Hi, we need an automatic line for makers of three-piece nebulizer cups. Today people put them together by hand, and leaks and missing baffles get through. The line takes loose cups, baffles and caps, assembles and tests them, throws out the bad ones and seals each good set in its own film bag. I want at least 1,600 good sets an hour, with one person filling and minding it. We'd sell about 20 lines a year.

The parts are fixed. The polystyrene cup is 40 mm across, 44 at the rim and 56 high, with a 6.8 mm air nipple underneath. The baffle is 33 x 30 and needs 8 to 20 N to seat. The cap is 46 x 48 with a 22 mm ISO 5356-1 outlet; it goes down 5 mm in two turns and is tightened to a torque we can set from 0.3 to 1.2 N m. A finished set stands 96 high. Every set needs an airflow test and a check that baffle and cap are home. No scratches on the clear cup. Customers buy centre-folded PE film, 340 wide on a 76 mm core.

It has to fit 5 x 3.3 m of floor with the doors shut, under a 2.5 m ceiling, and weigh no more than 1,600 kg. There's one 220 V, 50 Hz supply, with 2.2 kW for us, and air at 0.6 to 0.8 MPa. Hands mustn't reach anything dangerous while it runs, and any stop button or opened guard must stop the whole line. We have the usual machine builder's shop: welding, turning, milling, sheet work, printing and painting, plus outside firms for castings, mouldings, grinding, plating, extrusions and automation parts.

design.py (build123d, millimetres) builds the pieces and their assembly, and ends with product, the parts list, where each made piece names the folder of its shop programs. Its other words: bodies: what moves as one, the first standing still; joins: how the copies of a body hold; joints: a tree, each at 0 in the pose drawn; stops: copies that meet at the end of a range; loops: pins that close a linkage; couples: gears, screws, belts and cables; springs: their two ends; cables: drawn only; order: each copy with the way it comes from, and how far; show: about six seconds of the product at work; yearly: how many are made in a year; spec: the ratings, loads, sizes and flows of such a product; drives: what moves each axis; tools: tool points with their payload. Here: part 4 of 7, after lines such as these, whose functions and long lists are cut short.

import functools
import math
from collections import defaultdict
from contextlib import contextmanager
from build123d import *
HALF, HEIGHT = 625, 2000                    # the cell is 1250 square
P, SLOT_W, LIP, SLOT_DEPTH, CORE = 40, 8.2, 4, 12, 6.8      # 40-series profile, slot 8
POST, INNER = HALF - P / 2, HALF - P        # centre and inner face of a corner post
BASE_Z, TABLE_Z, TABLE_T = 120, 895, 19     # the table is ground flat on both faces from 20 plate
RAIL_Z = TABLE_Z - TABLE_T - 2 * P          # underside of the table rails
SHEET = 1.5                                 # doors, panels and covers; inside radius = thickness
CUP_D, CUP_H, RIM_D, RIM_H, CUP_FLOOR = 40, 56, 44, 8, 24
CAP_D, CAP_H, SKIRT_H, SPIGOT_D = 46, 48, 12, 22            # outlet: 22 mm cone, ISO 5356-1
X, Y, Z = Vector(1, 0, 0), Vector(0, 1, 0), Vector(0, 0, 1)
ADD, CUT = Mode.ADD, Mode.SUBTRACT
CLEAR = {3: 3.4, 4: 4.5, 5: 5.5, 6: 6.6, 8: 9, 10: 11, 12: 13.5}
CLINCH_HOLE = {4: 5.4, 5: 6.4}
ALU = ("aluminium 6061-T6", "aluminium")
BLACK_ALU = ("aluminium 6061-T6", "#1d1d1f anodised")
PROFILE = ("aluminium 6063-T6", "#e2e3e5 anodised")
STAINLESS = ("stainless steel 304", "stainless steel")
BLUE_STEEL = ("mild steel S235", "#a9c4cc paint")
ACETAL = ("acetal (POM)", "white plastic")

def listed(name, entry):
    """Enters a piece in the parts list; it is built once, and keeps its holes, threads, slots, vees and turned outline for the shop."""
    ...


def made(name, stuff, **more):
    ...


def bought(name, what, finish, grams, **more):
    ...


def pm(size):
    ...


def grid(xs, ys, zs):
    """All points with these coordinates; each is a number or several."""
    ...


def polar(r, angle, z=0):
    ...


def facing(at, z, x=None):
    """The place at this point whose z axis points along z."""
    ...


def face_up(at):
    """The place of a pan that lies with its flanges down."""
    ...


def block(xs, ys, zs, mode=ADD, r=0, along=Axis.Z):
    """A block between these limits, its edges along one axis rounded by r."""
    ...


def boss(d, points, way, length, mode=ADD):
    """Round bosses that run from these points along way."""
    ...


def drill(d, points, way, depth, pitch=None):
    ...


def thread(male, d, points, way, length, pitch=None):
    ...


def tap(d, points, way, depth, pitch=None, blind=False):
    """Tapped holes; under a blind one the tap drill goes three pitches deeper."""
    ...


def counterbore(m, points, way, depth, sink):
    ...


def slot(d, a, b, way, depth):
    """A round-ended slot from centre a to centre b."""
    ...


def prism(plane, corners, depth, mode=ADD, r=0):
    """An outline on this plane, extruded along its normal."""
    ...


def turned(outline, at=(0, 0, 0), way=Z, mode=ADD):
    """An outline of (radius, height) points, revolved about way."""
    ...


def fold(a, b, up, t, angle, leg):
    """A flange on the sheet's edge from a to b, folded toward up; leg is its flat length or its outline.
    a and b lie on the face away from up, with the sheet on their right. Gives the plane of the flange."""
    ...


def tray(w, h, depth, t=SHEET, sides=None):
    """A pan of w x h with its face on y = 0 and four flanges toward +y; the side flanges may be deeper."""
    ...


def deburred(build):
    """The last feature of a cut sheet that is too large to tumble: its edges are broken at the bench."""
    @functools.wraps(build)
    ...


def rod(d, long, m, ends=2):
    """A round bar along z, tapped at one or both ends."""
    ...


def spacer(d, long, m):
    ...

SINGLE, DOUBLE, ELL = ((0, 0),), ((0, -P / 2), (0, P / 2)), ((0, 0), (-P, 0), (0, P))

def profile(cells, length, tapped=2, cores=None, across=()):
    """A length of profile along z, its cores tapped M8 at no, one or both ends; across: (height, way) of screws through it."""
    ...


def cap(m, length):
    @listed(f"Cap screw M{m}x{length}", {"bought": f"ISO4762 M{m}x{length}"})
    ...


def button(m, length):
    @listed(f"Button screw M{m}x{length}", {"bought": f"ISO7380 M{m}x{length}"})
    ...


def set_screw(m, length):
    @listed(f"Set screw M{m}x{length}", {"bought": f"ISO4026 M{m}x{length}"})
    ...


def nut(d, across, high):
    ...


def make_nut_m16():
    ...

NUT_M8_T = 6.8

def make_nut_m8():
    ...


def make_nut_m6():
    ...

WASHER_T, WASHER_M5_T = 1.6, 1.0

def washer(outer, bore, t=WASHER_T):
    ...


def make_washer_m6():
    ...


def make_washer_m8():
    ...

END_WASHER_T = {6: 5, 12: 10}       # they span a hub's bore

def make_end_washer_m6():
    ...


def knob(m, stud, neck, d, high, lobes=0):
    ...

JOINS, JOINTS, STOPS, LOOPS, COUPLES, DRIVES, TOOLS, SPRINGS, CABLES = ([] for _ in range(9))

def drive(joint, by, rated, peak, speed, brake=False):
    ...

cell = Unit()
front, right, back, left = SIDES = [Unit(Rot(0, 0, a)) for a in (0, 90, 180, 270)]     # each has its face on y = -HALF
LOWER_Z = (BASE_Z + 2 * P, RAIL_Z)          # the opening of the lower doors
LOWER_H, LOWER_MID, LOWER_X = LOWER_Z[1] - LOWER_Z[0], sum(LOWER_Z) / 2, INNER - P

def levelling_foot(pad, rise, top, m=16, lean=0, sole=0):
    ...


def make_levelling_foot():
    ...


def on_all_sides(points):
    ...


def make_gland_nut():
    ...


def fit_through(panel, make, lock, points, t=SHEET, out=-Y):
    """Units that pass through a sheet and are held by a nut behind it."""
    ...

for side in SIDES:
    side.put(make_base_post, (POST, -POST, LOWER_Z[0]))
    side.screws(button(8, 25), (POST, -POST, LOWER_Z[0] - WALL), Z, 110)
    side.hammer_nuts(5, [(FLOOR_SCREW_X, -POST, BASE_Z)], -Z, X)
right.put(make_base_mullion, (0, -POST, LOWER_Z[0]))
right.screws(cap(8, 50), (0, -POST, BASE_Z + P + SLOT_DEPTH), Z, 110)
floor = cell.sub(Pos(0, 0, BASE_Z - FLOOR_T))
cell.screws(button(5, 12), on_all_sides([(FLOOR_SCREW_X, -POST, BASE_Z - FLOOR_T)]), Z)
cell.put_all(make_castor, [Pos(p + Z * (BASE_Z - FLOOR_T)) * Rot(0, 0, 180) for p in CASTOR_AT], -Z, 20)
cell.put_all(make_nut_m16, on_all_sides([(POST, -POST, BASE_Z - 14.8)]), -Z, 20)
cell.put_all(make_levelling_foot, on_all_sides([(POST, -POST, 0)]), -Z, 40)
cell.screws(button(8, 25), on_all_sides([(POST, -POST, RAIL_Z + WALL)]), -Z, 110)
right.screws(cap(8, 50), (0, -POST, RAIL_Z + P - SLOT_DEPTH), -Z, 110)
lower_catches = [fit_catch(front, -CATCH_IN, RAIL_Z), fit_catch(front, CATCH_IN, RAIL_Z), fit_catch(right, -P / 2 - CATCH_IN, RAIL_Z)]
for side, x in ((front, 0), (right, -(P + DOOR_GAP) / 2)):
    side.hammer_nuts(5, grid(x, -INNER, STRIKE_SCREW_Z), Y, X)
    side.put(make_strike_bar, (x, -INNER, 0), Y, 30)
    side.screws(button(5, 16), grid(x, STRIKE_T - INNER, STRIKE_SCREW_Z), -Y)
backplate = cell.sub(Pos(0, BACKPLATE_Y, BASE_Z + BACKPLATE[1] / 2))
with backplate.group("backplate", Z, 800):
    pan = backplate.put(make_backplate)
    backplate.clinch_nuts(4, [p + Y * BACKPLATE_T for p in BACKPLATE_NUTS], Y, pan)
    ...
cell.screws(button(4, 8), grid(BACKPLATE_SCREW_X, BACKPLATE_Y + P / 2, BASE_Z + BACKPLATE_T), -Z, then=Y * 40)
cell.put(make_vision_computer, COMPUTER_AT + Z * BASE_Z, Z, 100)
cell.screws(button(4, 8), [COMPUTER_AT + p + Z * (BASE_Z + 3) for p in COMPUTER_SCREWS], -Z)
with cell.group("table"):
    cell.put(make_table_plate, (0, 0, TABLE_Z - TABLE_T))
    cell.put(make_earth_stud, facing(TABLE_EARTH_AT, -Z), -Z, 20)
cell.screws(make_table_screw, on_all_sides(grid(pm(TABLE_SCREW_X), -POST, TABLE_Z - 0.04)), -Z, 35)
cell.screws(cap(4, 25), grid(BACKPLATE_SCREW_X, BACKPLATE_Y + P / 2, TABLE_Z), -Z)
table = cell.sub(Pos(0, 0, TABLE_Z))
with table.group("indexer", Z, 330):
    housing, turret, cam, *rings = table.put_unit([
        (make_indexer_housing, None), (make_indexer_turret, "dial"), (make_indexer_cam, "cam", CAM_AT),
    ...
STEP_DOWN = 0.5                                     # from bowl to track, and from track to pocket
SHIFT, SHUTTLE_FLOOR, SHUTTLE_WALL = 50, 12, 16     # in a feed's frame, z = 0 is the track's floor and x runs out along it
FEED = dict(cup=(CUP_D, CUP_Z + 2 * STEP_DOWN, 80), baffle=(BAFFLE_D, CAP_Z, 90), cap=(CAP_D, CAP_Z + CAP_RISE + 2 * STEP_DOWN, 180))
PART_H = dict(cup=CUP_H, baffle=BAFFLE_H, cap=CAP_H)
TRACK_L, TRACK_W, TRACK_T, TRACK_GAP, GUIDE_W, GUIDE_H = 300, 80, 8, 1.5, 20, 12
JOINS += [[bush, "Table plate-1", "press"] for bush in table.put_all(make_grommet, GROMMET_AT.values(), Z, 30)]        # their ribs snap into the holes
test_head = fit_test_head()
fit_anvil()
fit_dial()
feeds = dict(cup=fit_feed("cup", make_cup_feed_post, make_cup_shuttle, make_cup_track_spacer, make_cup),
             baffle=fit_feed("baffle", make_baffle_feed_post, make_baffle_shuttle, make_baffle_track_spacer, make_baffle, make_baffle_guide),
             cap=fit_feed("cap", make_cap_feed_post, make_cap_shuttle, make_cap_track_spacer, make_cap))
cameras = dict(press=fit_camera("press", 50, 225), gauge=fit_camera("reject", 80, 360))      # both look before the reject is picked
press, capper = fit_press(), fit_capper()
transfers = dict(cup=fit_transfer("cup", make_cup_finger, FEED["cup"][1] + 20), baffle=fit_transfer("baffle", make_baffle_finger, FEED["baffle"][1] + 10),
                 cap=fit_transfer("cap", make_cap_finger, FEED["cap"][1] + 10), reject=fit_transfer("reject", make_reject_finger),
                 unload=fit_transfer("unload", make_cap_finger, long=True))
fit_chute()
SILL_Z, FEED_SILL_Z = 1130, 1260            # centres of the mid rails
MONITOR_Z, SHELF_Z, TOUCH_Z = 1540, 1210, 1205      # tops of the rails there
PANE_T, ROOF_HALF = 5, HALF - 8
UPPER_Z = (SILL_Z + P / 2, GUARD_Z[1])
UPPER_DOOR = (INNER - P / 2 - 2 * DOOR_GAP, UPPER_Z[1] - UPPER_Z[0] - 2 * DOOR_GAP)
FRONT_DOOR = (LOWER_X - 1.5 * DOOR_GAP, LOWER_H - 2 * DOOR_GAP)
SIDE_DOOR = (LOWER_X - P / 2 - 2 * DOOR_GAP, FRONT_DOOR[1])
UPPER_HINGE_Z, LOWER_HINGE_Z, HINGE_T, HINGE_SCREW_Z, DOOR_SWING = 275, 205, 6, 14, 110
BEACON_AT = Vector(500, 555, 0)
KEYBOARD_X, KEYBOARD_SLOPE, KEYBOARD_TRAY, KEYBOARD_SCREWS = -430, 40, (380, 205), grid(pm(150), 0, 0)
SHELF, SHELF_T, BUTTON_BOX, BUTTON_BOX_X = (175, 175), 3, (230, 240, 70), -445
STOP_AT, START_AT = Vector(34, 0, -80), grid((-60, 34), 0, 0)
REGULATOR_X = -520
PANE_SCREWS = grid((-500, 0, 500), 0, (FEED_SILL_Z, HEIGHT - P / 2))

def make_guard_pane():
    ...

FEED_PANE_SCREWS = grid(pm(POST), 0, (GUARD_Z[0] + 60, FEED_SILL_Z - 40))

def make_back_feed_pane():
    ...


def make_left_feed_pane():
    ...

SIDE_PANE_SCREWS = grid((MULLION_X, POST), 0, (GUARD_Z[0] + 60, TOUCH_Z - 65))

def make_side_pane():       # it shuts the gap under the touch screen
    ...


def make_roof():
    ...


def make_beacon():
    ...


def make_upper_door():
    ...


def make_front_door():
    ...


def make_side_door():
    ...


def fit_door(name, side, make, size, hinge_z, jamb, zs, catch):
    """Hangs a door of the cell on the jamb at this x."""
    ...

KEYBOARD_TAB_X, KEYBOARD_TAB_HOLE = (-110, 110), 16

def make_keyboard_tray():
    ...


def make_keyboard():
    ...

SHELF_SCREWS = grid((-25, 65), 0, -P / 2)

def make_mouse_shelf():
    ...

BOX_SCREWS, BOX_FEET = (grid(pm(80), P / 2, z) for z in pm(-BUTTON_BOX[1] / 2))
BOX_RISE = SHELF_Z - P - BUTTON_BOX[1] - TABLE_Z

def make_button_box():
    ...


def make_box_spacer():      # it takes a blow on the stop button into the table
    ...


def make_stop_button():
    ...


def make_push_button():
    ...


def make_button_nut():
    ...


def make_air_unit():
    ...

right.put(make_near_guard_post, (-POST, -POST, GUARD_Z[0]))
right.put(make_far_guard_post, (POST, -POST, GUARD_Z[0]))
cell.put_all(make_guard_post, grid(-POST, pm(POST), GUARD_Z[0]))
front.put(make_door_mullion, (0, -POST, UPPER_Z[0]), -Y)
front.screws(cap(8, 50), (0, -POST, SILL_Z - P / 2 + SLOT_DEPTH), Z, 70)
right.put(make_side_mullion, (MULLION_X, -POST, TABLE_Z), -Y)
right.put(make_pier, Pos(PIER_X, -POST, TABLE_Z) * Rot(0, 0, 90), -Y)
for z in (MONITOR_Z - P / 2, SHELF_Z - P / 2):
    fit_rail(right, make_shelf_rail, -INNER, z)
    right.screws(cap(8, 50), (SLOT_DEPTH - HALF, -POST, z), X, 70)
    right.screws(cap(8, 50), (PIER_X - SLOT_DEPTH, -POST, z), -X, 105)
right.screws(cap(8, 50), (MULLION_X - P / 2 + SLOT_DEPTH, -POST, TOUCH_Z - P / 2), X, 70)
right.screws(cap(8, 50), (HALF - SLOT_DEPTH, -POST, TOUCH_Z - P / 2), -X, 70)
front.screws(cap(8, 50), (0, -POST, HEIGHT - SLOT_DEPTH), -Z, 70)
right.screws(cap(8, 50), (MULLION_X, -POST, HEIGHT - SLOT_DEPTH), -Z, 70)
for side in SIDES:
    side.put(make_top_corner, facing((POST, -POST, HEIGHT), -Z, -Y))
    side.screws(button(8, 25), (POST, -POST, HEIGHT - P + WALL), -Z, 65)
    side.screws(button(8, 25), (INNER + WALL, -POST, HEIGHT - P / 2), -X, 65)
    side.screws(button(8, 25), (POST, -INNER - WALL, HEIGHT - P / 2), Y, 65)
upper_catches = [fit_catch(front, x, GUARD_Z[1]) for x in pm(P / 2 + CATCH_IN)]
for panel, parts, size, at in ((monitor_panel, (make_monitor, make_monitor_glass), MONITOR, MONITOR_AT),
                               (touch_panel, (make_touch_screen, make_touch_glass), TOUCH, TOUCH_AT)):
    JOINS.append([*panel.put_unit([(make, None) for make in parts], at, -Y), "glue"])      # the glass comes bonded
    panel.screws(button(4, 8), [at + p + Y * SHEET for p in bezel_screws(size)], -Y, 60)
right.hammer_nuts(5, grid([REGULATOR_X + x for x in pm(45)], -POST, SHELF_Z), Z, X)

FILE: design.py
right.put(make_air_unit, (REGULATOR_X, -POST, SHELF_Z), Y)
right.screws(button(5, 14), grid([REGULATOR_X + x for x in pm(45)], -POST, SHELF_Z + 4), -Z)
tab_at = Vector(KEYBOARD_X, -HALF, MONITOR_Z - P / 2)
keyboard = right.sub(Pos(tab_at + Vector(0, -2 * SHEET, -KEYBOARD_TAB_HOLE)) * Rot(KEYBOARD_SLOPE, 0, 0) * Pos(0, 0, -2 * SHEET))
right.hammer_nuts(5, [tab_at + X * x for x in KEYBOARD_TAB_X], -Y, X)
keyboard.put(make_keyboard_tray)
right.screws(button(5, 12), [tab_at + Vector(x, -SHEET, 0) for x in KEYBOARD_TAB_X], Y)
keyboard.put(make_keyboard, (0, 90 - KEYBOARD_TRAY[1], SHEET))
keyboard.screws(button(4, 8), [p + Y * (90 - KEYBOARD_TRAY[1]) for p in KEYBOARD_SCREWS], Z)
button_box = right.sub(Pos(BUTTON_BOX_X, -HALF, SHELF_Z - P - BUTTON_BOX[1] / 2))
button_box.hammer_nuts(5, BOX_SCREWS, -Z, X)
button_box.put_all(make_box_spacer, [p - Z * BOX_RISE for p in BOX_FEET])
with button_box.group("button box", -Y, 120):
    button_box.put(make_button_box)
    fit_through(button_box, make_stop_button, make_button_nut, [STOP_AT])
    fit_through(button_box, make_push_button, make_button_nut, START_AT)
for p in BOX_SCREWS:
    button_box.screws(button(5, 12), p - Z * SHEET, Z, then=Y * 70)
for p in BOX_FEET:
    button_box.bolt_down(cap(5, 50), 5, [p + Z * SHEET], Y * 70)
shelf = right.sub(Pos(SHELF[0] / 2 - HALF, -HALF, SHELF_Z))
shelf.hammer_nuts(5, SHELF_SCREWS, -Y, X)
shelf.put(make_mouse_shelf, way=-Y)
shelf.screws(button(5, 12), [p - Y * SHELF_T for p in SHELF_SCREWS], Y)

for side in SIDES:
    side.hammer_nuts(5, grid(pm(400), -POST, HEIGHT), Z, X)
cell.put(make_roof, (0, 0, HEIGHT))
cell.screws(button(5, 12), on_all_sides(grid(pm(400), -POST, HEIGHT + SHEET)), -Z)
fit_through(cell, make_beacon, make_gland_nut, [BEACON_AT + Z * (HEIGHT + SHEET)], out=Z)
for side, make in ((back, make_back_feed_pane), (left, make_left_feed_pane)):
    side.hammer_nuts(5, [p - Y * HALF for p in FEED_PANE_SCREWS], -Y, Z)
    side.put(make, -Y * HALF, -Y, 170)
    side.screws(button(5, 16), [p - Y * (HALF + PANE_T) for p in FEED_PANE_SCREWS], Y)
    side.hammer_nuts(5, [p - Y * HALF for p in PANE_SCREWS], -Y, X)
    side.put(make_guard_pane, (0, -HALF, FEED_SILL_Z), -Y)
    side.screws(button(5, 16), [p - Y * (HALF + PANE_T) for p in PANE_SCREWS], Y)
right.hammer_nuts(5, [p - Y * HALF for p in SIDE_PANE_SCREWS], -Y, Z)
right.put(make_side_pane, -Y * HALF, -Y)
right.screws(button(5, 16), [p - Y * (HALF + PANE_T) for p in SIDE_PANE_SCREWS], Y)
fit_door("left upper door", front, make_upper_door, UPPER_DOOR, UPPER_HINGE_Z, -INNER, UPPER_Z, upper_catches[0])
fit_door("right upper door", front, make_upper_door, UPPER_DOOR, UPPER_HINGE_Z, INNER, UPPER_Z, upper_catches[1])
fit_door("left lower door", front, make_front_door, FRONT_DOOR, LOWER_HINGE_Z, -LOWER_X, LOWER_Z, lower_catches[0])
fit_door("right lower door", front, make_front_door, FRONT_DOOR, LOWER_HINGE_Z, LOWER_X, LOWER_Z, lower_catches[1])
fit_door("side door", right, make_side_door, SIDE_DOOR, LOWER_HINGE_Z, -LOWER_X, LOWER_Z, lower_catches[2])


# ================================================================ feeder stands and bowls
STAND, TUBE, TUBE_WALL, PLATE_T = (950, 620), 50, 3, 12
STAND_TOP, LOW_RAIL_Z, FOOT_PLATE_T, LID_T = 750, 190, 16, 2
LEGS = grid(pm((STAND[0] - TUBE) / 2), pm((STAND[1] - TUBE) / 2), 0)
CAP_STAND_AT, TWIN_STAND_AT = Vector(-1115, -20, 0), Vector(50, 960, 0)
RISER_H, BAFFLE_DECK = 36, 320
CAP_COVER_H, TWIN_COVER_H, COVER_FLANGE, COVER_HOLE = 580, 476, 18, 11
STAND_SHELF_X, STAND_SHELF_T, CONTROLLER_Y, CONTROLLER_SCREWS = -300, 4, (-180, 60), grid(pm(80), 0, 0)
LID_KNOB_AT = Vector(380, -60, 0)
BOWL_R, BOWL_WALL, BOWL_FLOOR, BOWL_TRACK_R, BOWL_SPOUT, BOWL_PITCH, BOWL_TURNS = 190, 3, 200, 162, 230, 74, 2.3
TWIN_DECK_Z, CAP_DECK_Z = STAND_TOP + PLATE_T, STAND_TOP + 2 * PLATE_T + RISER_H        # the baffle's deck is as high as the cap's
BOWL_OUT = {name: FEED[name][1] + STEP_DOWN - z for name, z in dict(cup=TWIN_DECK_Z, baffle=CAP_DECK_Z, cap=CAP_DECK_Z).items()}       # outlet over the deck
BOWL_AT = Vector(TRACK_GAP + TRACK_L + 2 + BOWL_SPOUT, BOWL_TRACK_R - SHIFT, STEP_DOWN)     # in a feed's frame
STAND_TIE_T, TIE_SCREW, TIE_RISE, CAP_TIES, TWIN_TIES = 3, 55, RAIL_Z + P / 2 - TWIN_DECK_Z, pm(200), (350, -110)      # along the cell's sides
STUD_L = 80
BOWL_FEET, BAFFLE_RISERS = [polar(115, a) for a in (0, 120, 240)], grid(pm(135), pm(135), 0)
bowls = {name: feed.sub(Pos(BOWL_AT - Z * BOWL_OUT[name])) for name, feed in feeds.items()}


def box_tube(length):
    with BuildPart() as part:
        block(pm(TUBE / 2), pm(TUBE / 2), (0, length), r=2 * TUBE_WALL)
        block(pm(TUBE / 2 - TUBE_WALL), pm(TUBE / 2 - TUBE_WALL), (0, length), CUT, TUBE_WALL)
    return part.part


@made("Stand leg", BLUE_STEEL)
def make_stand_leg():
    return box_tube(STAND_TOP - BASE_Z - FOOT_PLATE_T - PLATE_T)


@made("Long stand rail", BLUE_STEEL)
def make_long_stand_rail():
    return box_tube(STAND[0] - 2 * TUBE)


@made("Short stand rail", BLUE_STEEL)
def make_short_stand_rail():
    return box_tube(STAND[1] - 2 * TUBE)


def leg_end(m, t, r=0):
    with BuildPart() as part:
        block(pm(TUBE / 2), pm(TUBE / 2), (0, t), r=r)
        tap(m, (0, 0, t), -Z, t)
    return part.part


@made("Foot plate", BLUE_STEEL)
def make_foot_plate():
    return leg_end(16, FOOT_PLATE_T)


@made("Leg cap", BLUE_STEEL)
def make_leg_cap():
    return leg_end(8, PLATE_T, 2 * TUBE_WALL)


@made("Stand shelf", BLUE_STEEL)
@deburred
def make_stand_shelf():
    with BuildPart() as part:
        block(pm(100), pm((STAND[1] - TUBE) / 2), (0, STAND_SHELF_T))
        tap(4, [p + Y * y for p in CONTROLLER_SCREWS for y in CONTROLLER_Y], Z, STAND_SHELF_T)
    return part.part


@bought("Feeder controller", "two-channel vibratory feeder controller 230 V 3 A", "#1c1c1e paint", 1300)
def make_feeder_controller():
    with BuildPart() as part:
        block(pm(90), pm(50), (0, 3))
        block(pm(70), pm(50), (0, 90), r=4)
        boss(22, grid(pm(35), -50, 45), -Y, 14)
        drill(CLEAR[4], CONTROLLER_SCREWS, Z, 3)
    return part.part


def flat(p, origin):
    return Vector(p.X - origin.X, p.Y - origin.Y, 0)


def bowl_feet(name, origin):
    return [flat(bowls[name].point(p), origin) for p in BOWL_FEET]


def tie_screws(side, xs, origin):
    return [flat(side.point((x, -HALF - TIE_SCREW, 0)), origin) for x in xs]


def deck(size, holes, taps=(), wide=()):
    with BuildPart() as part:
        block(pm(size[0] / 2), pm(size[1] / 2), (0, PLATE_T), r=4)
        drill(CLEAR[8], holes, Z, PLATE_T)
        if wide:
            drill(CLEAR[10], wide, Z, PLATE_T)
        for m, points in taps:
            tap(m, [p + Z * PLATE_T for p in points], -Z, PLATE_T)
    return part.part


BAFFLE_DECK_AT = flat(bowls["baffle"].at.position, TWIN_STAND_AT)
COVER_SCREW = 100       # from a wall's ends
CAP_COVER_SCREWS = grid(pm(STAND[0] / 2 - COVER_SCREW), pm(STAND[1] / 2 - COVER_HOLE), 0)
TWIN_COVER_SCREWS = grid(pm(STAND[0] / 2 - COVER_HOLE), pm(STAND[1] / 2 - COVER_SCREW), 0)


@made("Cap stand plate", ALU)
def make_cap_stand_plate():
    return deck(STAND, LEGS, [(6, tie_screws(left, CAP_TIES, CAP_STAND_AT))])


@made("Cap deck", ALU)
def make_cap_deck():
    return deck(STAND, LEGS + bowl_feet("cap", CAP_STAND_AT), [(5, CAP_COVER_SCREWS)])


@made("Twin stand plate", ALU)
def make_twin_stand_plate():
    return deck(STAND, LEGS + bowl_feet("cup", TWIN_STAND_AT),
                [(5, TWIN_COVER_SCREWS), (6, tie_screws(back, TWIN_TIES, TWIN_STAND_AT)), (8, [BAFFLE_DECK_AT + p for p in BAFFLE_RISERS])])


@made("Baffle deck", ALU)
def make_baffle_deck():     # it is set to its own track on four studs, 1.5 each way in its holes
    return deck((BAFFLE_DECK, BAFFLE_DECK), bowl_feet("baffle", TWIN_STAND_AT + BAFFLE_DECK_AT), wide=BAFFLE_RISERS)


@bought("Jacking stud", "stud bolt DIN 976 M8 x 80", "zinc steel", 25)
def make_jacking_stud():
    with BuildPart() as part:
        boss(8, (0, 0, 0), Z, STUD_L)
        thread(True, 8, (0, 0, 0), Z, STUD_L)
    return part.part


@made("Stand tie", STAINLESS)
def make_stand_tie():       # it holds a levelled stand to the cell's table rail
    t = STAND_TIE_T
    with BuildPart() as part:
        block(pm(20), (-t, 0), (2 * t, TIE_RISE + 25))
        fold((20, 0, 2 * t), (-20, 0, 2 * t), -Y, t, 90, TIE_SCREW + 14)
        slot(CLEAR[6], (0, 0, TIE_RISE - 8), (0, 0, TIE_RISE + 8), -Y, t)
        slot(CLEAR[6], (0, -TIE_SCREW - 5, 0), (0, 5 - TIE_SCREW, 0), Z, t)
    return part.part


@made("Deck riser", ALU)
def make_deck_riser():
    return spacer(40, RISER_H, 8)


BOWL_FEEDER = "vibratory drive for a 380 bowl, clockwise, 230 V 150 W"


@bought("Bowl drive", BOWL_FEEDER, "#6f7a84 paint", 38000)
def make_bowl_drive():
    with BuildPart() as part:
        boss(40, BOWL_FEET, Z, 25)                          # rubber feet
        boss(300, Z * 25, Z, 55)
        block(pm(45), pm(35), (80, 160), r=8)               # coil
        block(pm(35), pm(25), (161, BOWL_FLOOR - 20))       # armature
        boss(270, Z * (BOWL_FLOOR - 20), Z, 20)
        for a in (60, 180, 300):                            # spring banks
            prism(Plane(polar(85, a), polar(1, a + 90), polar(1, a)), [(-22, 80), (-10, 80), (22, BOWL_FLOOR - 20), (10, BOWL_FLOOR - 20)], 40)
        tap(8, BOWL_FEET, Z, 16)
        tap(12, Z * BOWL_FLOOR, -Z, 26)
    return part.part


def bowl_name(tooling):
    return f"feeder bowl 380, clockwise, polyurethane lined, tooled by its maker with {tooling}"


def ledge_place(name, before):
    """The top of the ledge, this many degrees before the outlet: x points at the wall, and the parts travel toward -y."""
    return Plane(Z * (BOWL_OUT[name] - BOWL_PITCH * before / 360), polar(1, before - 90), Z)


def along_ledge(name, before, rs, zs, mode=ADD):
    """A strip between these radii and these heights over the ledge, which follows it between two angles before the outlet."""
    r, start = sum(rs) / 2, ledge_place(name, before[0])
    path = Edge.make_helix(BOWL_PITCH, BOWL_PITCH * (before[0] - before[1]) / 360, r, start.origin + Z * sum(zs) / 2, lefthand=True).rotate(Axis.Z, before[0] - 90)
    with BuildSketch(Plane(path @ 0, start.x_dir, start.y_dir)) as strip:
        Rectangle(rs[1] - rs[0], zs[1] - zs[0])
    sweep(strip.sketch, path, is_frenet=True, mode=mode)


def plain_bowl(name):
    """A ledge that rises out of the floor, a wiper that sweeps off what is too high, and an outlet that narrows to the track."""
    out, high, inside, half = BOWL_OUT[name], PART_H[name], BOWL_R - BOWL_WALL, FEED[name][0] / 2 + 0.2
    along_ledge(name, (360 * BOWL_TURNS, 0), (BOWL_TRACK_R - 26.5, inside + 1.5), (-BOWL_WALL, 0))
    block(pm(BOWL_R), pm(BOWL_R), (0, BOWL_FLOOR + 1), CUT)
    turned([(CLEAR[12] / 2, BOWL_FLOOR), (BOWL_R, BOWL_FLOOR), (BOWL_R, out + high + 10), (inside, out + high + 10),
            (inside, BOWL_FLOOR + BOWL_WALL), (20, BOWL_FLOOR + 15), (CLEAR[12] / 2, BOWL_FLOOR + 15)])
    block((-BOWL_R, 0), (-BOWL_TRACK_R - 24, 26 - BOWL_TRACK_R), (out, out + high + 10), CUT)
    block((-BOWL_SPOUT, 2), (-BOWL_TRACK_R - 27, 29 - BOWL_TRACK_R), (out - BOWL_WALL - 1, out))
    for side, mouth in ((-1, 24), (1, 26)):
        edge = [(-BOWL_SPOUT, half), (40 - BOWL_SPOUT, half), (-25, mouth), (-25, mouth + 3), (-BOWL_SPOUT, mouth + 3)]
        prism(Plane.XY.offset(out - 1), [(x, side * y - BOWL_TRACK_R) for x, y in edge[::side]], 15)
    prism(ledge_place(name, 230).offset(high + 3), [(inside - 4, 45), (inside - 57, -25), (inside - 54, -25), (inside - 4, 41)], 10)


def wall_cam(name, push, zs, ledge):
    """A cam on the wall passes the neck of an upright part, and pushes any other off the ledge, which is narrowed there."""
    place, inside = ledge_place(name, 110), BOWL_R - BOWL_WALL
    half = math.sqrt((inside + 1) ** 2 - (inside - push) ** 2)
    with BuildSketch(place.offset(zs[0])) as cam:
        Circle(inside + 1)
        with Locations((inside, 0)):
            Rectangle(2 * push, 2 * half + 2, mode=Mode.INTERSECT)
    extrude(cam.sketch, zs[1] - zs[0])
    boss(220, place.from_local_coords((inside - ledge - 110, 0, -15)), Z, 27, CUT)


@bought("Cup bowl", bowl_name("wiper and rim rails, for the cup"), "stainless steel", 9000)
def make_cup_bowl():        # an upright cup hangs by its rim across a gap in the ledge, and any other drops through
    outer, zs = BOWL_R - BOWL_WALL - 1.5, (CUP_H - RIM_H - 3.5, CUP_H - RIM_H - 0.3)
    inner = outer - CUP_D - 1
    with BuildPart() as part:
        plain_bowl("cup")
        along_ledge("cup", (135, 85), (outer, outer + 2.5), zs)
        along_ledge("cup", (135, 85), (inner - 5, inner), zs)
        for before in (132, 88):
            boss(4, ledge_place("cup", before).from_local_coords((inner - 4.5, 0, -2)), Z, zs[1])
        prism(ledge_place("cup", 110).offset(-10), [(inner - 12, -30), (outer - 2, -30), (outer + 1, 0), (outer - 2, 30), (inner - 12, 30)], 16, CUT)
    return part.part


@bought("Baffle bowl", bowl_name("wiper, wall cam and narrow ledge, for the baffle"), "stainless steel", 9000)
def make_baffle_bowl():
    with BuildPart() as part:
        plain_bowl("baffle")
        wall_cam("baffle", 8, (18, 29), 20)
    return part.part


@bought("Cap bowl", bowl_name("wiper, wall cam and narrow ledge, for the cap"), "stainless steel", 9000)
def make_cap_bowl():
    with BuildPart() as part:
        plain_bowl("cap")
        wall_cam("cap", 10, (33, 44), 28)
    return part.part


def cover_wall(long, high):
    """Stands on its lower flange; its far end is one sheet short of the deck's edge."""
    with BuildPart() as part:
        tray(long - 2 * SHEET, high, COVER_FLANGE)
        drill(CLEAR[5], grid(pm(long / 2 - COVER_SCREW), COVER_HOLE, -high / 2), Z, SHEET)
    return part.part


def flat_sheet(w, h, t=SHEET):
    with BuildPart() as part:
        block(pm(w / 2), (0, t), (0, h))
    return part.part


COVER_SHEET = ("steel DC01", "#8d8b84 paint")


@made("Cap cover wall", COVER_SHEET)
@deburred
def make_cap_cover_wall():
    return cover_wall(STAND[0], CAP_COVER_H)


@made("Cap cover end", COVER_SHEET)
@deburred
def make_cap_cover_end():
    return flat_sheet(STAND[1], CAP_COVER_H)


@made("Twin cover wall", ("steel DC01", "#aeadad paint"))
@deburred
def make_twin_cover_wall():
    return cover_wall(STAND[1], TWIN_COVER_H)


@made("Twin cover back", ("steel DC01", "#aeadad paint"))
@deburred
def make_twin_cover_back():
    return flat_sheet(STAND[0], TWIN_COVER_H)


@made("Cover lid", ("aluminium 5052-H32", "aluminium"))
@deburred
def make_cover_lid():       # its rim keeps it on, and ties the walls together
    with BuildPart() as part:
        tray(STAND[0] + 4 * LID_T, STAND[1] + 4 * LID_T, 16, LID_T)
        drill(CLEAR[6], (LID_KNOB_AT.X, 0, LID_KNOB_AT.Y), Y, LID_T)
    return part.part


@bought("Knob", "star knob 32 with neck and stud M6 x 16", "black plastic", 28)
def make_knob():
    return knob(6, 16, 36, 32, 18, 5)


def fit_stand(name, at, turn, controllers):
    stand = cell.sub(Pos(at) * Rot(0, 0, turn))
    with stand.group(name, -X if turn == 0 else -Y, 200):
        feet = stand.put_all(make_foot_plate, [p + Z * BASE_Z for p in LEGS])
        legs = stand.put_all(make_stand_leg, [p + Z * (BASE_Z + FOOT_PLATE_T) for p in LEGS])
        caps = stand.put_all(make_leg_cap, [p + Z * (STAND_TOP - PLATE_T) for p in LEGS])
        JOINS.extend([end, leg, "weld"] for ends in (feet, caps) for end, leg in zip(ends, legs))
        for z in (STAND_TOP - TUBE / 2, LOW_RAIL_Z):
            rails = []
            for make, way, a, b in ((make_long_stand_rail, X, 0, 2), (make_long_stand_rail, X, 1, 3), (make_short_stand_rail, Y, 0, 1), (make_short_stand_rail, Y, 2, 3)):
                rails.append(stand.put(make, facing(LEGS[a] + way * TUBE / 2 + Z * z, way, Z)))
                JOINS.extend([rails[-1], legs[k], "weld"] for k in (a, b))
        shelf_at = Vector(STAND_SHELF_X, 0, LOW_RAIL_Z + TUBE / 2)
        shelf = stand.put(make_stand_shelf, shelf_at, Z, 30)
        JOINS.extend([shelf, rail, "weld"] for rail in rails[:2])
        stand.put_all(make_nut_m16, [p + Z * (BASE_Z - 14.8) for p in LEGS], -Z, 20)
        stand.put_all(make_levelling_foot, LEGS, -Z, 40)
        for y in CONTROLLER_Y[:controllers]:
            stand.put(make_feeder_controller, shelf_at + Vector(0, y, STAND_SHELF_T), Z, 20)
            stand.screws(button(4, 8), [shelf_at + p + Vector(0, y, STAND_SHELF_T + 3) for p in CONTROLLER_SCREWS], -Z)
    return stand


def fit_bowl(name, make):
    bowl = bowls[name]
    bowl.put(make_bowl_drive, travel=30)
    bowl.screws(cap(8, 25), [p - Z * PLATE_T for p in BOWL_FEET], Z, 27)
    bowl.put(make, travel=30)
    bowl.screws(cap(12, 35), Z * (BOWL_FLOOR + 15), -Z)       # thread-locked, as are those in the feet


def fit_ties(side, xs):
    for x in xs:
        tie = side.sub(Pos(x, -HALF, TWIN_DECK_Z))
        tie.hammer_nuts(6, [Z * TIE_RISE], -Y, X)
        tie.put(make_stand_tie, way=-Y, travel=20)
        for at, out in ((Vector(0, -STAND_TIE_T, TIE_RISE), -Y), (Vector(0, -TIE_SCREW, STAND_TIE_T), Z)):
            tie.put(make_washer_m6, facing(at, out), out, 10)
            tie.screws(cap(6, 16), at + out * WASHER_T, -out)


def fit_cover(name, on, make_wall, make_end, turn, wide, long, high, screws):
    """Two walls and an end sheet, spot welded; open toward the cell."""
    cover = on.sub(Rot(0, 0, turn))
    with cover.group(name, -X, long):
        walls = cover.put_all(make_wall, [Rot(0, 0, a) * Pos(0, -wide / 2, high / 2) for a in (0, 180)])
        end = cover.put(make_end, Rot(0, 0, -90) * Pos(0, -long / 2, 0), -X)
    JOINS.extend([end, wall, "weld"] for wall in walls)
    for p in screws:
        on.screws(button(5, 12), p + Z * SHEET, -Z)
    with on.group(f"{name} lid"):
        lid = on.put(make_cover_lid, face_up(Z * (high + LID_T)))
        on.put(make_knob, LID_KNOB_AT + Z * (high + LID_T))
        on.put(make_nut_m6, facing(LID_KNOB_AT + Z * high, -Z), -Z, 25)
    JOINS.extend([lid, wall, "rests"] for wall in walls)


cap_stand, twin_stand = fit_stand("cap stand", CAP_STAND_AT, 0, 1), fit_stand("twin stand", TWIN_STAND_AT, 180, 2)
cap_deck = cell.sub(Pos(CAP_STAND_AT + Z * CAP_DECK_Z))
twin_deck = cell.sub(Pos(TWIN_STAND_AT + Z * TWIN_DECK_Z))
cap_stand.put(make_cap_stand_plate, Z * STAND_TOP)
fit_ties(left, CAP_TIES)
cap_stand.put_all(make_deck_riser, [p + Z * (STAND_TOP + PLATE_T) for p in LEGS])
with cap_deck.group("cap feeder", -X, 300):
    cap_deck.put(make_cap_deck, -Z * PLATE_T)
    fit_bowl("cap", make_cap_bowl)
cap_deck.screws(cap(8, 85), LEGS, -Z)
with twin_deck.group("twin feeders", Z, 15, Y * 300):
    twin_deck.put(make_twin_stand_plate, -Z * PLATE_T)
    fit_bowl("cup", make_cup_bowl)
    studs = [BAFFLE_DECK_AT + p for p in BAFFLE_RISERS]
    twin_deck.put_all(make_jacking_stud, [p - Z * PLATE_T for p in studs], Z, 20)
    for make, z in ((make_nut_m8, 0), (make_nut_m8, RISER_H - WASHER_T - NUT_M8_T), (make_washer_m8, RISER_H - WASHER_T)):
        twin_deck.put_all(make, [p + Z * z for p in studs])
    with twin_deck.group("baffle feeder", Z, 40, Y * 300):
        twin_deck.put(make_baffle_deck, BAFFLE_DECK_AT + Z * RISER_H)
        fit_bowl("baffle", make_baffle_bowl)
    for make, z in ((make_washer_m8, 0), (make_nut_m8, WASHER_T)):
        for way in (Y, -Y):
            twin_deck.put_all(make, [BAFFLE_DECK_AT + p + Z * (RISER_H + PLATE_T + z) for p in BAFFLE_RISERS if p.dot(way) > 0], Z, 25, way * 250)
twin_deck.screws(cap(8, 25), LEGS, -Z)
fit_ties(back, TWIN_TIES)
fit_cover("cap cover", cap_deck, make_cap_cover_wall, make_cap_cover_end, 0, STAND[1], STAND[0], CAP_COVER_H, CAP_COVER_SCREWS)
fit_cover("twin cover", twin_deck, make_twin_cover_wall, make_twin_cover_back, -90, STAND[0], STAND[1], TWIN_COVER_H, TWIN_COVER_SCREWS)


# ================================================================ belt conveyors
NARROW, WIDE, SIDE_T, SIDE_Z, SIDE_END = 144, 350, 10, (-35, 40), 35      # in a conveyor's frame, the drive roller's axis is y
OUTER = NARROW / 2 + SIDE_T
ROLLER_D, BELT_T, JOURNAL, HUB_D, HUB_L, BEARING_PITCH = 50, 2, 15, 24, 68, 53
BELT_PLAY, CROWN_DROP = 4, 0.4              # from a belt's edge to the side; the drive roller's end quarters taper by this on the radius
AXLE_STUD, AXLE_WASHER_T = 20, 2.5          # an idler's threaded ends
# An idler's travel. Each belt is ordered 0.3 % short and is drawn under tension; the travel lets it go on slack, and takes up 0.5 % more.
TAKE_UP = {NARROW: (-10, 6), WIDE: (-16, 14)}

ROLLER_STEEL = ("steel C45", "nickel")
BED_T, BED_TOP, BED_SCREW_Z, GEAR_MOTOR_W, KEY_AT, KEY_L = 3, 24.5, 8, 70, 40, 32
BELT_MOTOR = "worm gear motor 10:1 with hollow shaft 15, 230 V 60 W"
FLANGE_BEARING = "flange bearing unit KFL002, bore 15"
BELT = "#dfe2df rubber"
OUTFEED_AT, OUTFEED_L, OUTFEED_BED_X, OUTFEED_GUIDE_X = Vector(1065, 0, 1091), 350, (130, 280), (30, 300)
OUTFEED_BASE, OUTFEED_BASE_T = (450, 545), 25
INCLINE_AT, INCLINE_L, INCLINE_SLOPE, INCLINE_BED_X, CLEAT, CLEATS = Vector(1155, 0, 1055), 1000, 16, (230, 760), 4, 7
LINK_SCREWS, CHEEK_SCREWS, HOOD_SCREWS = grid((70, 100), 0, -20), grid((130, 160), 0, 22), grid(1025, 0, pm(22))
STAY_X, SENSOR_STAY_X, STAY_SCREW_Z, STAY_T, TUBE_Z, TUBE_X, ROD_Z = (390, 845), 665, (-15, 20), 6, 93, (130, 930), 200
TOP_GUIDE_X, TOP_GUIDE_Z, TOP_GUIDE_T, GUARD_T, TUBE_BORE = (370, 930), 150, 3, 5, 30
LANE, LANE_T, LANE_Z = CAP_D + 6, 6, (ROLLER_D / 2 + BELT_T + CLEAT + 2, 75)        # a set, twice as long as this is wide, can only lie lengthwise
CLAMP_Y = LANE / 2 + LANE_T + 10
SENSOR_ARM, SENSOR_ARM_Z = 16, 220
PIVOT_X, LOCK_X, LEG_Y, LEG_LEAN, LEG_TOP, LEG_L = 520, 620, 150, 4.5, 85, 1155
CROSS_BAR_Z, FOOT_Y, LEG_LOCK_Z = (-180, -485), 180, 60
LEG_LOCK_AT = X * PIVOT_X + (Z * LEG_LOCK_Z).rotate(Axis.Y, INCLINE_SLOPE + LEG_LEAN)
STOP_BOX_AT, STOP_BOX_SCREWS = Vector(908, 0, 261), grid(0, 0, pm(18))       # from the incline's drive roller, plumb
MOTOR_COVER, MOTOR_COVER_AT = (156, 188, 64), Vector(35, 0, -41)


def plumb(p, slope=INCLINE_SLOPE):
    """A point given upright, in the frame of a conveyor that rises at this slope."""
    return Vector(p).rotate(Axis.Y, slope)


def bearing_screws(slope=0):
    return [plumb(p, slope) for p in grid(0, 0, pm(BEARING_PITCH / 2))]


def side_bar(length, slope, bed_x, tail=None, nose=((-10, SIDE_Z[1]), (-SIDE_END, 15)), wide=NARROW):
    """Carries the gear motor or the flange bearing, the bed, and the idler in a slot with its take-up screw."""
    corners = [*nose, (-SIDE_END, SIDE_Z[0])] + (tail or [(length + SIDE_END, z) for z in SIDE_Z])
    prism(Plane.XZ.offset(-SIDE_T), corners, SIDE_T, r=4)
    drill(HUB_D + 2, (0, 0, 0), Y, SIDE_T)
    tap(6, bearing_screws(slope), Y, SIDE_T)
    drill(CLEAR[5], grid(bed_x, 0, BED_SCREW_Z), Y, SIDE_T)
    slot(12.5, *grid([length + x for x in TAKE_UP[wide]], 0, 0), Y, SIDE_T)
    drill(CLEAR[5], (length + SIDE_END, SIDE_T / 2, 0), -X, SIDE_END - TAKE_UP[wide][1])


def bed(length, wide, screw_x):
    with BuildPart() as part:
        y, xs = wide / 2 - 2 * BED_T, (SIDE_END, length + TAKE_UP[wide][0] - ROLLER_D / 2 - 1)
        block(xs, pm(y), (BED_TOP - BED_T, BED_TOP))
        fold((xs[1], y, BED_TOP), (xs[0], y, BED_TOP), -Z, BED_T, 90, 22)
        fold((xs[0], -y, BED_TOP), (xs[1], -y, BED_TOP), -Z, BED_T, 90, 22)
        for way in (Y, -Y):
            drill(CLINCH_HOLE[5], [p - way * wide / 2 for p in grid(screw_x, 0, BED_SCREW_Z)], way, BED_T)
    return part.part


def drive_roller(wide):
    """Along z; its crown keeps the belt in the middle, and the long journal is keyed to the gear motor."""
    half, r, top = wide / 2 - 1, ROLLER_D / 2, wide / 2 + HUB_L - 2
    journal = JOURNAL / 2 - 0.01
    with BuildPart() as part:
        turned([(0, -half - 29), (journal - 0.5, -half - 29), (journal, -half - 28.5), (journal, -half), (r - 1, -half), (r - CROWN_DROP, 0.6 - half),
                (r, -half / 2), (r, half / 2), (r - CROWN_DROP, half - 0.6), (r - 1, half), (journal, half), (journal, top - 0.5), (journal - 0.5, top), (0, top)])
        slot(5, (JOURNAL / 2, 0, half + KEY_AT - KEY_L / 2 + 2.5), (JOURNAL / 2, 0, half + KEY_AT + KEY_L / 2 - 2.5), -X, 3)    # DIN 6885
        tap(6, (0, 0, top), -Z, 15, blind=True)
    return part.part


def idler_axle(wide):
    """Its ends are threaded for the lock nuts, and cross-tapped for the take-up screws."""
    with BuildPart() as part:
        boss(JOURNAL, Z * -wide / 2, Z, wide)
        for way in (Z, -Z):
            boss(12, way * wide / 2, way, AXLE_STUD)
            thread(True, 12, way * (wide / 2 + SIDE_T), way, AXLE_STUD - SIDE_T)
            tap(5, way * (wide + SIDE_T) / 2 + X * 6, -X, 12)
    return part.part


def idler_shell(wide):
    with BuildPart() as part:
        boss(ROLLER_D, Z * (1 - wide / 2), Z, wide - 2)
        drill(ROLLER_D - 4, Z * (14 - wide / 2), Z, wide - 28)
        drill(JOURNAL + 0.1, Z * -wide / 2, Z, wide)
    return part.part


def belt(length, wide, cleats=0):
    r = ROLLER_D / 2
    with BuildPart() as part:
        with BuildSketch(Plane.XZ):
            with Locations((length / 2, 0)):
                SlotCenterToCenter(length, 2 * (r + BELT_T))
                SlotCenterToCenter(length, 2 * r, mode=CUT)
                for z in pm(r + BELT_T + CLEAT / 2) if cleats else ():
                    with Locations((0, z)):
                        with GridLocations(length / cleats, 1, cleats, 1):
                            Rectangle(4, CLEAT)
        extrude(amount=wide / 2 - BELT_PLAY, both=True)
    return part.part


@made("Drive roller", ROLLER_STEEL)
def make_drive_roller():
    return drive_roller(NARROW)


@bought("Idler axle", "conveyor roller 50 x 142 on sealed bearings, take-up axle M12", "zinc steel", 235)
def make_idler_axle():
    return idler_axle(NARROW)


@bought("Idler shell", "conveyor roller 50 x 142 on sealed bearings, take-up axle M12", "zinc steel", 480)
def make_idler_shell():
    return idler_shell(NARROW)


@listed("Washer M12", {"bought": "ISO7089 M12"})
def make_washer_m12():
    return washer(24, 13, AXLE_WASHER_T)


@listed("Thin nut M12", {"bought": "ISO4035 M12"})
def make_thin_nut_m12():
    return nut(12, 18, 6)


@bought("Key", "parallel key DIN 6885 A 5 x 5 x 32", "steel", 6)
def make_key():
    with BuildPart() as part:
        with BuildSketch(Plane.ZY.offset(-JOURNAL / 2 - 2)):
            SlotOverall(KEY_L, 5)
        extrude(amount=5)
    return part.part


@bought("Belt motor", BELT_MOTOR, "#55585c paint", 2100)
def make_belt_motor():
    with BuildPart() as part:
        block((-32, 52), pm(GEAR_MOTOR_W / 2), pm(36), r=10, along=Axis.Y)
        turned([(0, -30), (20, -30), (20, -38), (31, -42), (31, -122), (26, -128), (0, -128)], (36, 0, 0))
        drill(HUB_D + 0.1, Y * -GEAR_MOTOR_W / 2, Y, GEAR_MOTOR_W)
        drill(CLEAR[6], [p - Y * GEAR_MOTOR_W / 2 for p in bearing_screws()], Y, GEAR_MOTOR_W)
    return part.part


@bought("Belt motor hub", BELT_MOTOR, "steel", 140)
def make_belt_motor_hub():
    with BuildPart() as part:
        boss(HUB_D, (0, 0, 0), Z, HUB_L)
        drill(JOURNAL, (0, 0, 0), Z, HUB_L)
        block((0, JOURNAL / 2 + 2.3), pm(2.5), (0, HUB_L), CUT)
    return part.part


@bought("Bearing flange", FLANGE_BEARING, "zinc steel", 70)
def make_bearing_flange():
    with BuildPart() as part:
        with BuildSketch():
            SlotCenterToCenter(BEARING_PITCH, 14)
        extrude(amount=6)
        boss(38, (0, 0, 0), Z, 11)
        drill(24.1, (0, 0, 0), Z, 11)
        drill(CLEAR[6], grid(pm(BEARING_PITCH / 2), 0, 0), Z, 6)
    return part.part


@bought("Bearing insert", FLANGE_BEARING, "steel", 35)
def make_bearing_insert():
    with BuildPart() as part:
        boss(24, (0, 0, 0), Z, 18)
        drill(JOURNAL, (0, 0, 0), Z, 18)
        tap(5, (0, 12, 14.5), -Y, 5.5)
    return part.part


def fit_flange_bearing(seat, body):
    """seat: on the plate's face, z out of it and x through the screws."""
    seat.put_unit([(make_bearing_flange, None), (make_bearing_insert, body)], travel=30)
    seat.sub(body=body).screws(set_screw(5, 5), (0, JOURNAL / 2 + 5, 14.5), -Y)
    seat.screws(cap(6, 16), grid(pm(BEARING_PITCH / 2), 0, 6), -Z)


def fit_conveyor(unit, name, parts, length, wide, slope, bed_x, out, make_cover=None):
    """The gear motor hangs plumb on the side toward out."""
    make_side, make_bed, make_roller, make_axle, make_shell, make_belt = parts
    roller, outer = unit.sub(facing((0, 0, 0), out, X), name), wide / 2 + SIDE_T
    pan = unit.put(make_bed)
    for way in (Y, -Y):
        unit.clinch_nuts(5, [p - way * (wide / 2 - BED_T) for p in grid(bed_x, 0, BED_SCREW_Z)], way, pan)
    drum = roller.put(make_roller, way=-X)
    roller.put(make_key, Z * (wide / 2 - 1 + KEY_AT), X, 10)
    _, shell = unit.put_unit([(make_axle, None), (make_shell, f"{name} idler")], facing(X * length, Y, X))
    band = unit.put(make_belt, way=-out, travel=wide + 40)      # the take-up screws then tension and track it, and the nuts lock them
    for way in (Y, -Y):
        unit.put(make_side, Y * min(way.Y * outer, way.Y * wide / 2), way)
        unit.screws(button(5, 16), [p + way * outer for p in grid(bed_x, 0, BED_SCREW_Z)], -way)
        unit.screws(cap(5, 50), X * (length + SIDE_END) + way * (outer - SIDE_T / 2), -X)
        unit.put(make_washer_m12, facing(X * length + way * outer, way), way, 15)
        unit.put(make_thin_nut_m12, facing(X * length + way * (outer + AXLE_WASHER_T), way), way, 15)
    fit_flange_bearing(unit.sub(facing(out * -outer, -out, plumb(Z, slope))), name)
    upright = unit.sub(Rot(0, slope, 0))
    motor = unit.put_unit([(make_belt_motor, None, Rot(0, slope, 0) * Pos(out * (outer + GEAR_MOTOR_W / 2))),
                           (make_belt_motor_hub, name, facing(out * (wide / 2 - 1), out, X))], way=out)
    roller.put(make_end_washer_m6, Z * (wide / 2 - 1 + HUB_L), Z, 20)
    roller.screws(cap(6, 16), Z * (wide / 2 - 1 + HUB_L + END_WASHER_T[6]), -Z, 30)       # thread-locked; the key carries the torque
    face = outer + GEAR_MOTOR_W + (SHEET if make_cover else 0)
    if make_cover:
        upright.put(make_cover, MOTOR_COVER_AT + out * face, out)
    upright.screws(cap(6, 80), [p + out * face for p in bearing_screws()], -out)
    unit.joint(name, "hinge", "frame", (0, 0, 0), Y)
    unit.joint(f"{name} idler", "hinge", "frame", X * length, Y)
    COUPLES.append({"follows": f"{name} idler", "drive": name, "between": [shell, drum], "belt": band})
    drive(name, motor, 2.5, 5, 825)     # 137 rpm, 22 m/min on the take-away; the drives of outfeed and incline are set to 9


# ---------------------------------------------------------------- outfeed
OUTFEED_DROP = TABLE_Z - OUTFEED_AT.Z
OUTFEED_SIDE_SCREWS = grid((OUTFEED_BASE[0] + 18, OUTFEED_BASE[1] - 18), 0, OUTFEED_DROP + OUTFEED_BASE_T / 2)
OUTFEED_BASE_SCREWS = grid(sum(OUTFEED_BASE) / 2, pm(40), OUTFEED_DROP + OUTFEED_BASE_T)
GUIDE_SCREWS, GUIDE_GAP = grid(OUTFEED_GUIDE_X, SIDE_T / 2, SIDE_Z[1]), 48
GAP_BAR_AT, GAP_BAR_D = Vector(-49, 0, -2.5), 40       # 2 from the outfeed belt, 6 from the incline belt and 2 from its cleats


@made("Outfeed side", ALU)
@deburred
def make_outfeed_side():
    near, far = OUTFEED_BASE
    with BuildPart() as part:
        side_bar(OUTFEED_L, 0, OUTFEED_BED_X, [(335, SIDE_Z[0]), (near, -150), (near, OUTFEED_DROP + 1), (far, OUTFEED_DROP + 1), (far, -85), (475, -12),
                                               (OUTFEED_L + SIDE_END, -12), (OUTFEED_L + SIDE_END, SIDE_Z[1])],
                 [(-SIDE_END, SIDE_Z[1]), (-56.5, 6), (-56.5, -7)])
        drill(CLEAR[6], GAP_BAR_AT, Y, SIDE_T)
        drill(CLEAR[8], OUTFEED_SIDE_SCREWS, Y, SIDE_T)
        tap(6, LINK_SCREWS, Y, SIDE_T)
        tap(5, GUIDE_SCREWS, -Z, 12, blind=True)
    return part.part


@made("Outfeed base", ALU)
def make_outfeed_base():
    with BuildPart() as part:
        block(OUTFEED_BASE, pm(NARROW / 2), (OUTFEED_DROP, OUTFEED_DROP + OUTFEED_BASE_T))
        drill(CLEAR[8], OUTFEED_BASE_SCREWS, -Z, OUTFEED_BASE_T)
        for way in (Y, -Y):
            tap(8, [p - way * NARROW / 2 for p in OUTFEED_SIDE_SCREWS], way, 18, blind=True)
    return part.part


@made("Gap bar", ALU)
def make_gap_bar():         # neither a set nor a finger goes between the two belts
    return rod(GAP_BAR_D, NARROW, 6)


@made("Outfeed bed", STAINLESS)
@deburred
def make_outfeed_bed():
    return bed(OUTFEED_L, NARROW, OUTFEED_BED_X)


@bought("Outfeed belt", "endless PU conveyor belt 136 x 854", BELT, 270, material="TPU")
def make_outfeed_belt():
    return belt(OUTFEED_L, NARROW)


@made("Outfeed guide", ACETAL)
def make_outfeed_guide():
    reach = OUTFEED_GUIDE_X[1] - OUTFEED_GUIDE_X[0]
    with BuildPart() as part:
        block(pm(reach / 2 + 50), (GUIDE_GAP / 2, OUTER + 4), (0, 35), r=8)
        counterbore(5, grid(pm(reach / 2), OUTER - SIDE_T / 2, 35), -Z, 35, 15)
    return part.part


# ---------------------------------------------------------------- incline
@made("Incline side", ALU)
@deburred
def make_incline_side():
    with BuildPart() as part:
        side_bar(INCLINE_L, INCLINE_SLOPE, INCLINE_BED_X)
        tap(6, LINK_SCREWS, Y, SIDE_T)
        tap(5, CHEEK_SCREWS + HOOD_SCREWS + grid((*STAY_X, SENSOR_STAY_X), 0, STAY_SCREW_Z) + [plumb(STOP_BOX_AT + p) for p in STOP_BOX_SCREWS], Y, SIDE_T)
        tap(8, grid((PIVOT_X, LOCK_X), 0, 0), Y, SIDE_T)
    return part.part


@made("Incline bed", STAINLESS)
@deburred
def make_incline_bed():
    return bed(INCLINE_L, NARROW, INCLINE_BED_X)


@bought("Incline belt", "endless PU conveyor belt 136 x 2151 with low cleats", BELT, 720, material="TPU")
def make_incline_belt():
    return belt(INCLINE_L, NARROW, CLEATS)


@made("Motor cover", ("steel DC01", "#5d5f62 paint"))
@deburred
def make_motor_cover():
    with BuildPart() as part:
        tray(*MOTOR_COVER)
        drill(CLEAR[6], [p - MOTOR_COVER_AT for p in bearing_screws()], Y, SHEET)
    return part.part


def upright_plate(corners, t, holes, m=5, slots=()):
    with BuildPart() as part:
        prism(Plane.XZ.offset(-t), corners, t, r=3)
        drill(CLEAR[m], holes, Y, t)
        for d, a, b in slots:
            slot(d, a, b, Y, t)
    return part.part


LINK_AT = [plumb(p, -INCLINE_SLOPE) for p in LINK_SCREWS] + [OUTFEED_AT - INCLINE_AT + Vector(-p.X, 0, p.Z) for p in LINK_SCREWS]
PLUMB_HOOD_SCREWS = [plumb(p, -INCLINE_SLOPE) for p in HOOD_SCREWS]
HOOD_TOP, SPOUT_SENSOR_X = 425, 1045
HOOD_LID_SCREWS = grid((965, 1042), 0, HOOD_TOP - 12)


@made("Link plate", ALU)
@deburred
def make_link_plate():
    return upright_plate([(-205, 30), (-205, -30), (-150, -80), (70, -80), (116, -20), (116, 20), (100, 20), (58, 8), (40, -45), (-110, -45), (-145, 0), (-145, 30)],
        STAY_T, LINK_AT, 6)


@made("Inlet cheek", (ALU[0], "#77777a paint"))
@deburred
def make_inlet_cheek():
    return upright_plate([(115, 10), (172, 10), (172, 140), (15, 140), (15, 55), (75, 55)], GUARD_T, CHEEK_SCREWS)


@made("Near hood plate", (ALU[0], "#96948e paint"))
@deburred
def make_near_hood_plate():
    return upright_plate([(950, 292), (981, 292), (981, 250), (1075, 250), (1075, HOOD_TOP), (950, HOOD_TOP)], GUARD_T,
                         PLUMB_HOOD_SCREWS + HOOD_LID_SCREWS, slots=[(16, *grid((1008, 1028), 0, 394))])       # to see the spout


@made("Far hood plate", (ALU[0], "#cfcfcf paint"))
@deburred
def make_far_hood_plate():
    return upright_plate([(895, 292), (981, 292), (981, 250), (1055, 250), (1055, 505), (1005, 505), (1005, 537), (895, 537)], GUARD_T,
                         PLUMB_HOOD_SCREWS + HOOD_LID_SCREWS)


def stay(zs, holes, wide=20):
    with BuildPart() as part:
        block(pm(wide / 2), (0, STAY_T), zs, r=3, along=Axis.Y)
        drill(CLEAR[5], grid(0, 0, (*STAY_SCREW_Z, *holes)), Y, STAY_T)
    return part.part


@made("Stay", ALU)
@deburred
def make_stay():
    return stay((-30, ROD_Z + 15), (TUBE_Z, ROD_Z))


@made("Gold stay", (ALU[0], "#b8963c anodised"), folder="stay")
def make_gold_stay():
    return make_stay()


@made("Sensor stay", ALU)
@deburred
def make_sensor_stay():
    return stay((-135, 230), (SENSOR_ARM_Z,), 25)


@made("Guide tube", ("stainless steel 304", "#b4b0a8 paint"))
def make_guide_tube():
    with BuildPart() as part:
        boss(40, (TUBE_X[0], 0, 0), X, TUBE_X[1] - TUBE_X[0])
        drill(TUBE_BORE, (TUBE_X[0], 0, 0), X, TUBE_X[1] - TUBE_X[0])
        tap(5, grid(STAY_X, -20, 0), Y, 6)
    return part.part


@made("Cross rod", ALU)
def make_cross_rod():
    return rod(12, 2 * OUTER, 5)


@made("Sensor arm", ALU)
def make_sensor_arm():
    half = SENSOR_ARM / 2
    with BuildPart() as part:
        block(pm(half), pm(half), (0, OUTER + 12))
        tap(5, (0, 0, 0), Z, 12, blind=True)
        tap(5, (0, half, OUTER), -Y, SENSOR_ARM)
    return part.part


@made("Guide clamp", BLACK_ALU)
def make_guide_clamp():
    with BuildPart() as part:
        block(pm(14), pm(10), (TOP_GUIDE_Z - ROD_Z - 12, 21))
        drill(12.1, (0, -10, 0), Y, 20)
        tap(6, (0, 0, 21), -Z, 17)
        tap(5, (0, -10, TOP_GUIDE_Z - ROD_Z), Y, 20)
    return part.part


@bought("Short knob", "star knob 32 with stud M6 x 16", "black plastic", 16)
def make_short_knob():
    return knob(6, 16, 5, 32, 14, 5)


@made("Top guide", ("stainless steel 304", "#58595b paint"))
@deburred
def make_top_guide():
    return upright_plate([(x, TOP_GUIDE_Z + z) for x, z in zip(TOP_GUIDE_X + TOP_GUIDE_X[::-1], (-22, -22, 22, 22))], TOP_GUIDE_T, grid(STAY_X, 0, TOP_GUIDE_Z))


@made("Lane guide", ALU)
@deburred
def make_lane_guide():      # it takes a set from the outfeed's guides, and keeps it lengthwise up to the spout
    low, high = LANE_Z
    tail = [tuple(plumb((x, 0, z)))[::2] for x, z in ((30, 122), (-66, 122), (-66, 57), (-25, 57))]
    nose = [tuple(plumb((989, 0, z)))[::2] for z in (300, 362)]
    hangers = [(x + u, z) for x in STAY_X[::-1] for u, z in ((12, high), (12, TOP_GUIDE_Z + 12), (-12, TOP_GUIDE_Z + 12), (-12, high))]
    return upright_plate([*tail, (8, low), (INCLINE_L + 8, low), *nose, *hangers, (170, high)], LANE_T, grid(STAY_X, 0, TOP_GUIDE_Z))


@bought("Stop box", "push-button enclosure 75 x 195 x 62", "#b9b8b4 paint", 420)
def make_stop_box():
    with BuildPart() as part:
        block(pm(37), (-62, 0), (-40, 155), r=6, along=Axis.Y)
        block(pm(34), (-59, -3), (32, 143), CUT, 3, Axis.Y)
        tap(22, (0, -31, 155), -Z, 12, 1)
        counterbore(5, [p - Y * 62 for p in STOP_BOX_SCREWS], Y, 62, 54)
    return part.part


@made("Stand block", ALU)
def make_stand_block():     # two screws hold it to the incline, and two hold the leg to it
    wide, lock = LEG_Y - P / 2 - OUTER, LEG_LOCK_AT
    corners = [(PIVOT_X - 25, -25), (LOCK_X + 25, -25), (LOCK_X + 25, 25), (PIVOT_X + 65, 25), (PIVOT_X + 38, 70), (PIVOT_X + 2, 70), (PIVOT_X - 25, 25)]
    with BuildPart() as part:
        prism(Plane.XZ.offset(-wide), corners, wide, r=10)
        drill(CLEAR[8], grid((PIVOT_X, LOCK_X), 0, 0) + [lock], Y, wide)
        tap(6, (LOCK_X, wide / 2, -25), Z, 22)
    return part.part


@bought("Lock knob", "star knob 40 with neck and stud M6 x 22", "black plastic", 36)
def make_lock_knob():       # it bears on the brass knob's stud, so that this can't work loose
    return knob(6, 22, 20, 40, 20, 5)


@bought("Brass knob", "brass hand knob 70 with stud M8 x 57", "brass", 620)
def make_brass_knob():
    return knob(8, 57, 8, 70, 20)


@made("Incline leg", PROFILE)
def make_incline_leg():
    return profile(SINGLE, LEG_L, 1, across=[(LEG_L - LEG_TOP + z, Y) for z in (0, LEG_LOCK_Z, *CROSS_BAR_Z)])


@made("Cross bar", PROFILE)
def make_cross_bar():
    return profile(SINGLE, 2 * LEG_Y - P)


@made("Foot bar", PROFILE)
def make_foot_bar():        # the feet's stems pass through it
    middle = FOOT_Y + P / 2
    with BuildPart() as part:
        add(profile(SINGLE, 2 * middle, 0, across=[(middle + y, Y) for y in pm(LEG_Y)]))
        drill(CLEAR[8], grid(0, -P / 2, [middle + y for y in pm(FOOT_Y)]), Y, P)
    return part.part


outfeed = cell.sub(Pos(OUTFEED_AT) * Rot(0, 0, 180))
incline = cell.sub(Pos(INCLINE_AT) * Rot(0, -INCLINE_SLOPE, 0))
plumb_incline = cell.sub(Pos(INCLINE_AT))
trestle = cell.sub(Pos(incline.point(X * PIVOT_X)) * Rot(0, LEG_LEAN, 0))
FOOT_BAR_Z = LEG_TOP - LEG_L - P
FOOT_STEM = (trestle.point(Z * FOOT_BAR_Z).Z - 10) / math.cos(math.radians(LEG_LEAN))


@bought("Small foot", "swivel levelling foot M8, pad 60", "#3a3a3c plastic", 90)
def make_small_foot():      # its stem stands 35 into the bar, so it can go 24 further out
    return levelling_foot(60, 12, 10 + FOOT_STEM + 35, 8, LEG_LEAN)


def fit_outfeed():
    with outfeed.group("outfeed", -X, 300):
        fit_conveyor(outfeed, "outfeed belt", (make_outfeed_side, make_outfeed_bed, make_drive_roller, make_idler_axle, make_idler_shell, make_outfeed_belt),
                     OUTFEED_L, NARROW, 0, OUTFEED_BED_X, Y)
        outfeed.put(make_outfeed_base, way=-Z)
        outfeed.put(make_gap_bar, facing(GAP_BAR_AT - Y * NARROW / 2, Y))
        for way, turn in ((Y, 0), (-Y, 180)):
            outfeed.screws(cap(6, 20), GAP_BAR_AT + way * OUTER, -way)
            outfeed.screws(cap(8, 25), [p + way * OUTER for p in OUTFEED_SIDE_SCREWS], -way)
            outfeed.put(make_outfeed_guide, Pos(sum(OUTFEED_GUIDE_X) / 2, 0, SIDE_Z[1]) * Rot(0, 0, turn))
            outfeed.screws(cap(5, 30), [p + way * (OUTER - SIDE_T / 2) for p in grid(OUTFEED_GUIDE_X, 0, SIDE_Z[1] + 20)], -Z, 50)
    outfeed.bolt_down(cap(8, 50), 8, OUTFEED_BASE_SCREWS)


def on_side(way, t):
    """Where a plate of this thickness lies on the incline's side."""
    return Y * min(way.Y * OUTER, way.Y * (OUTER + t))
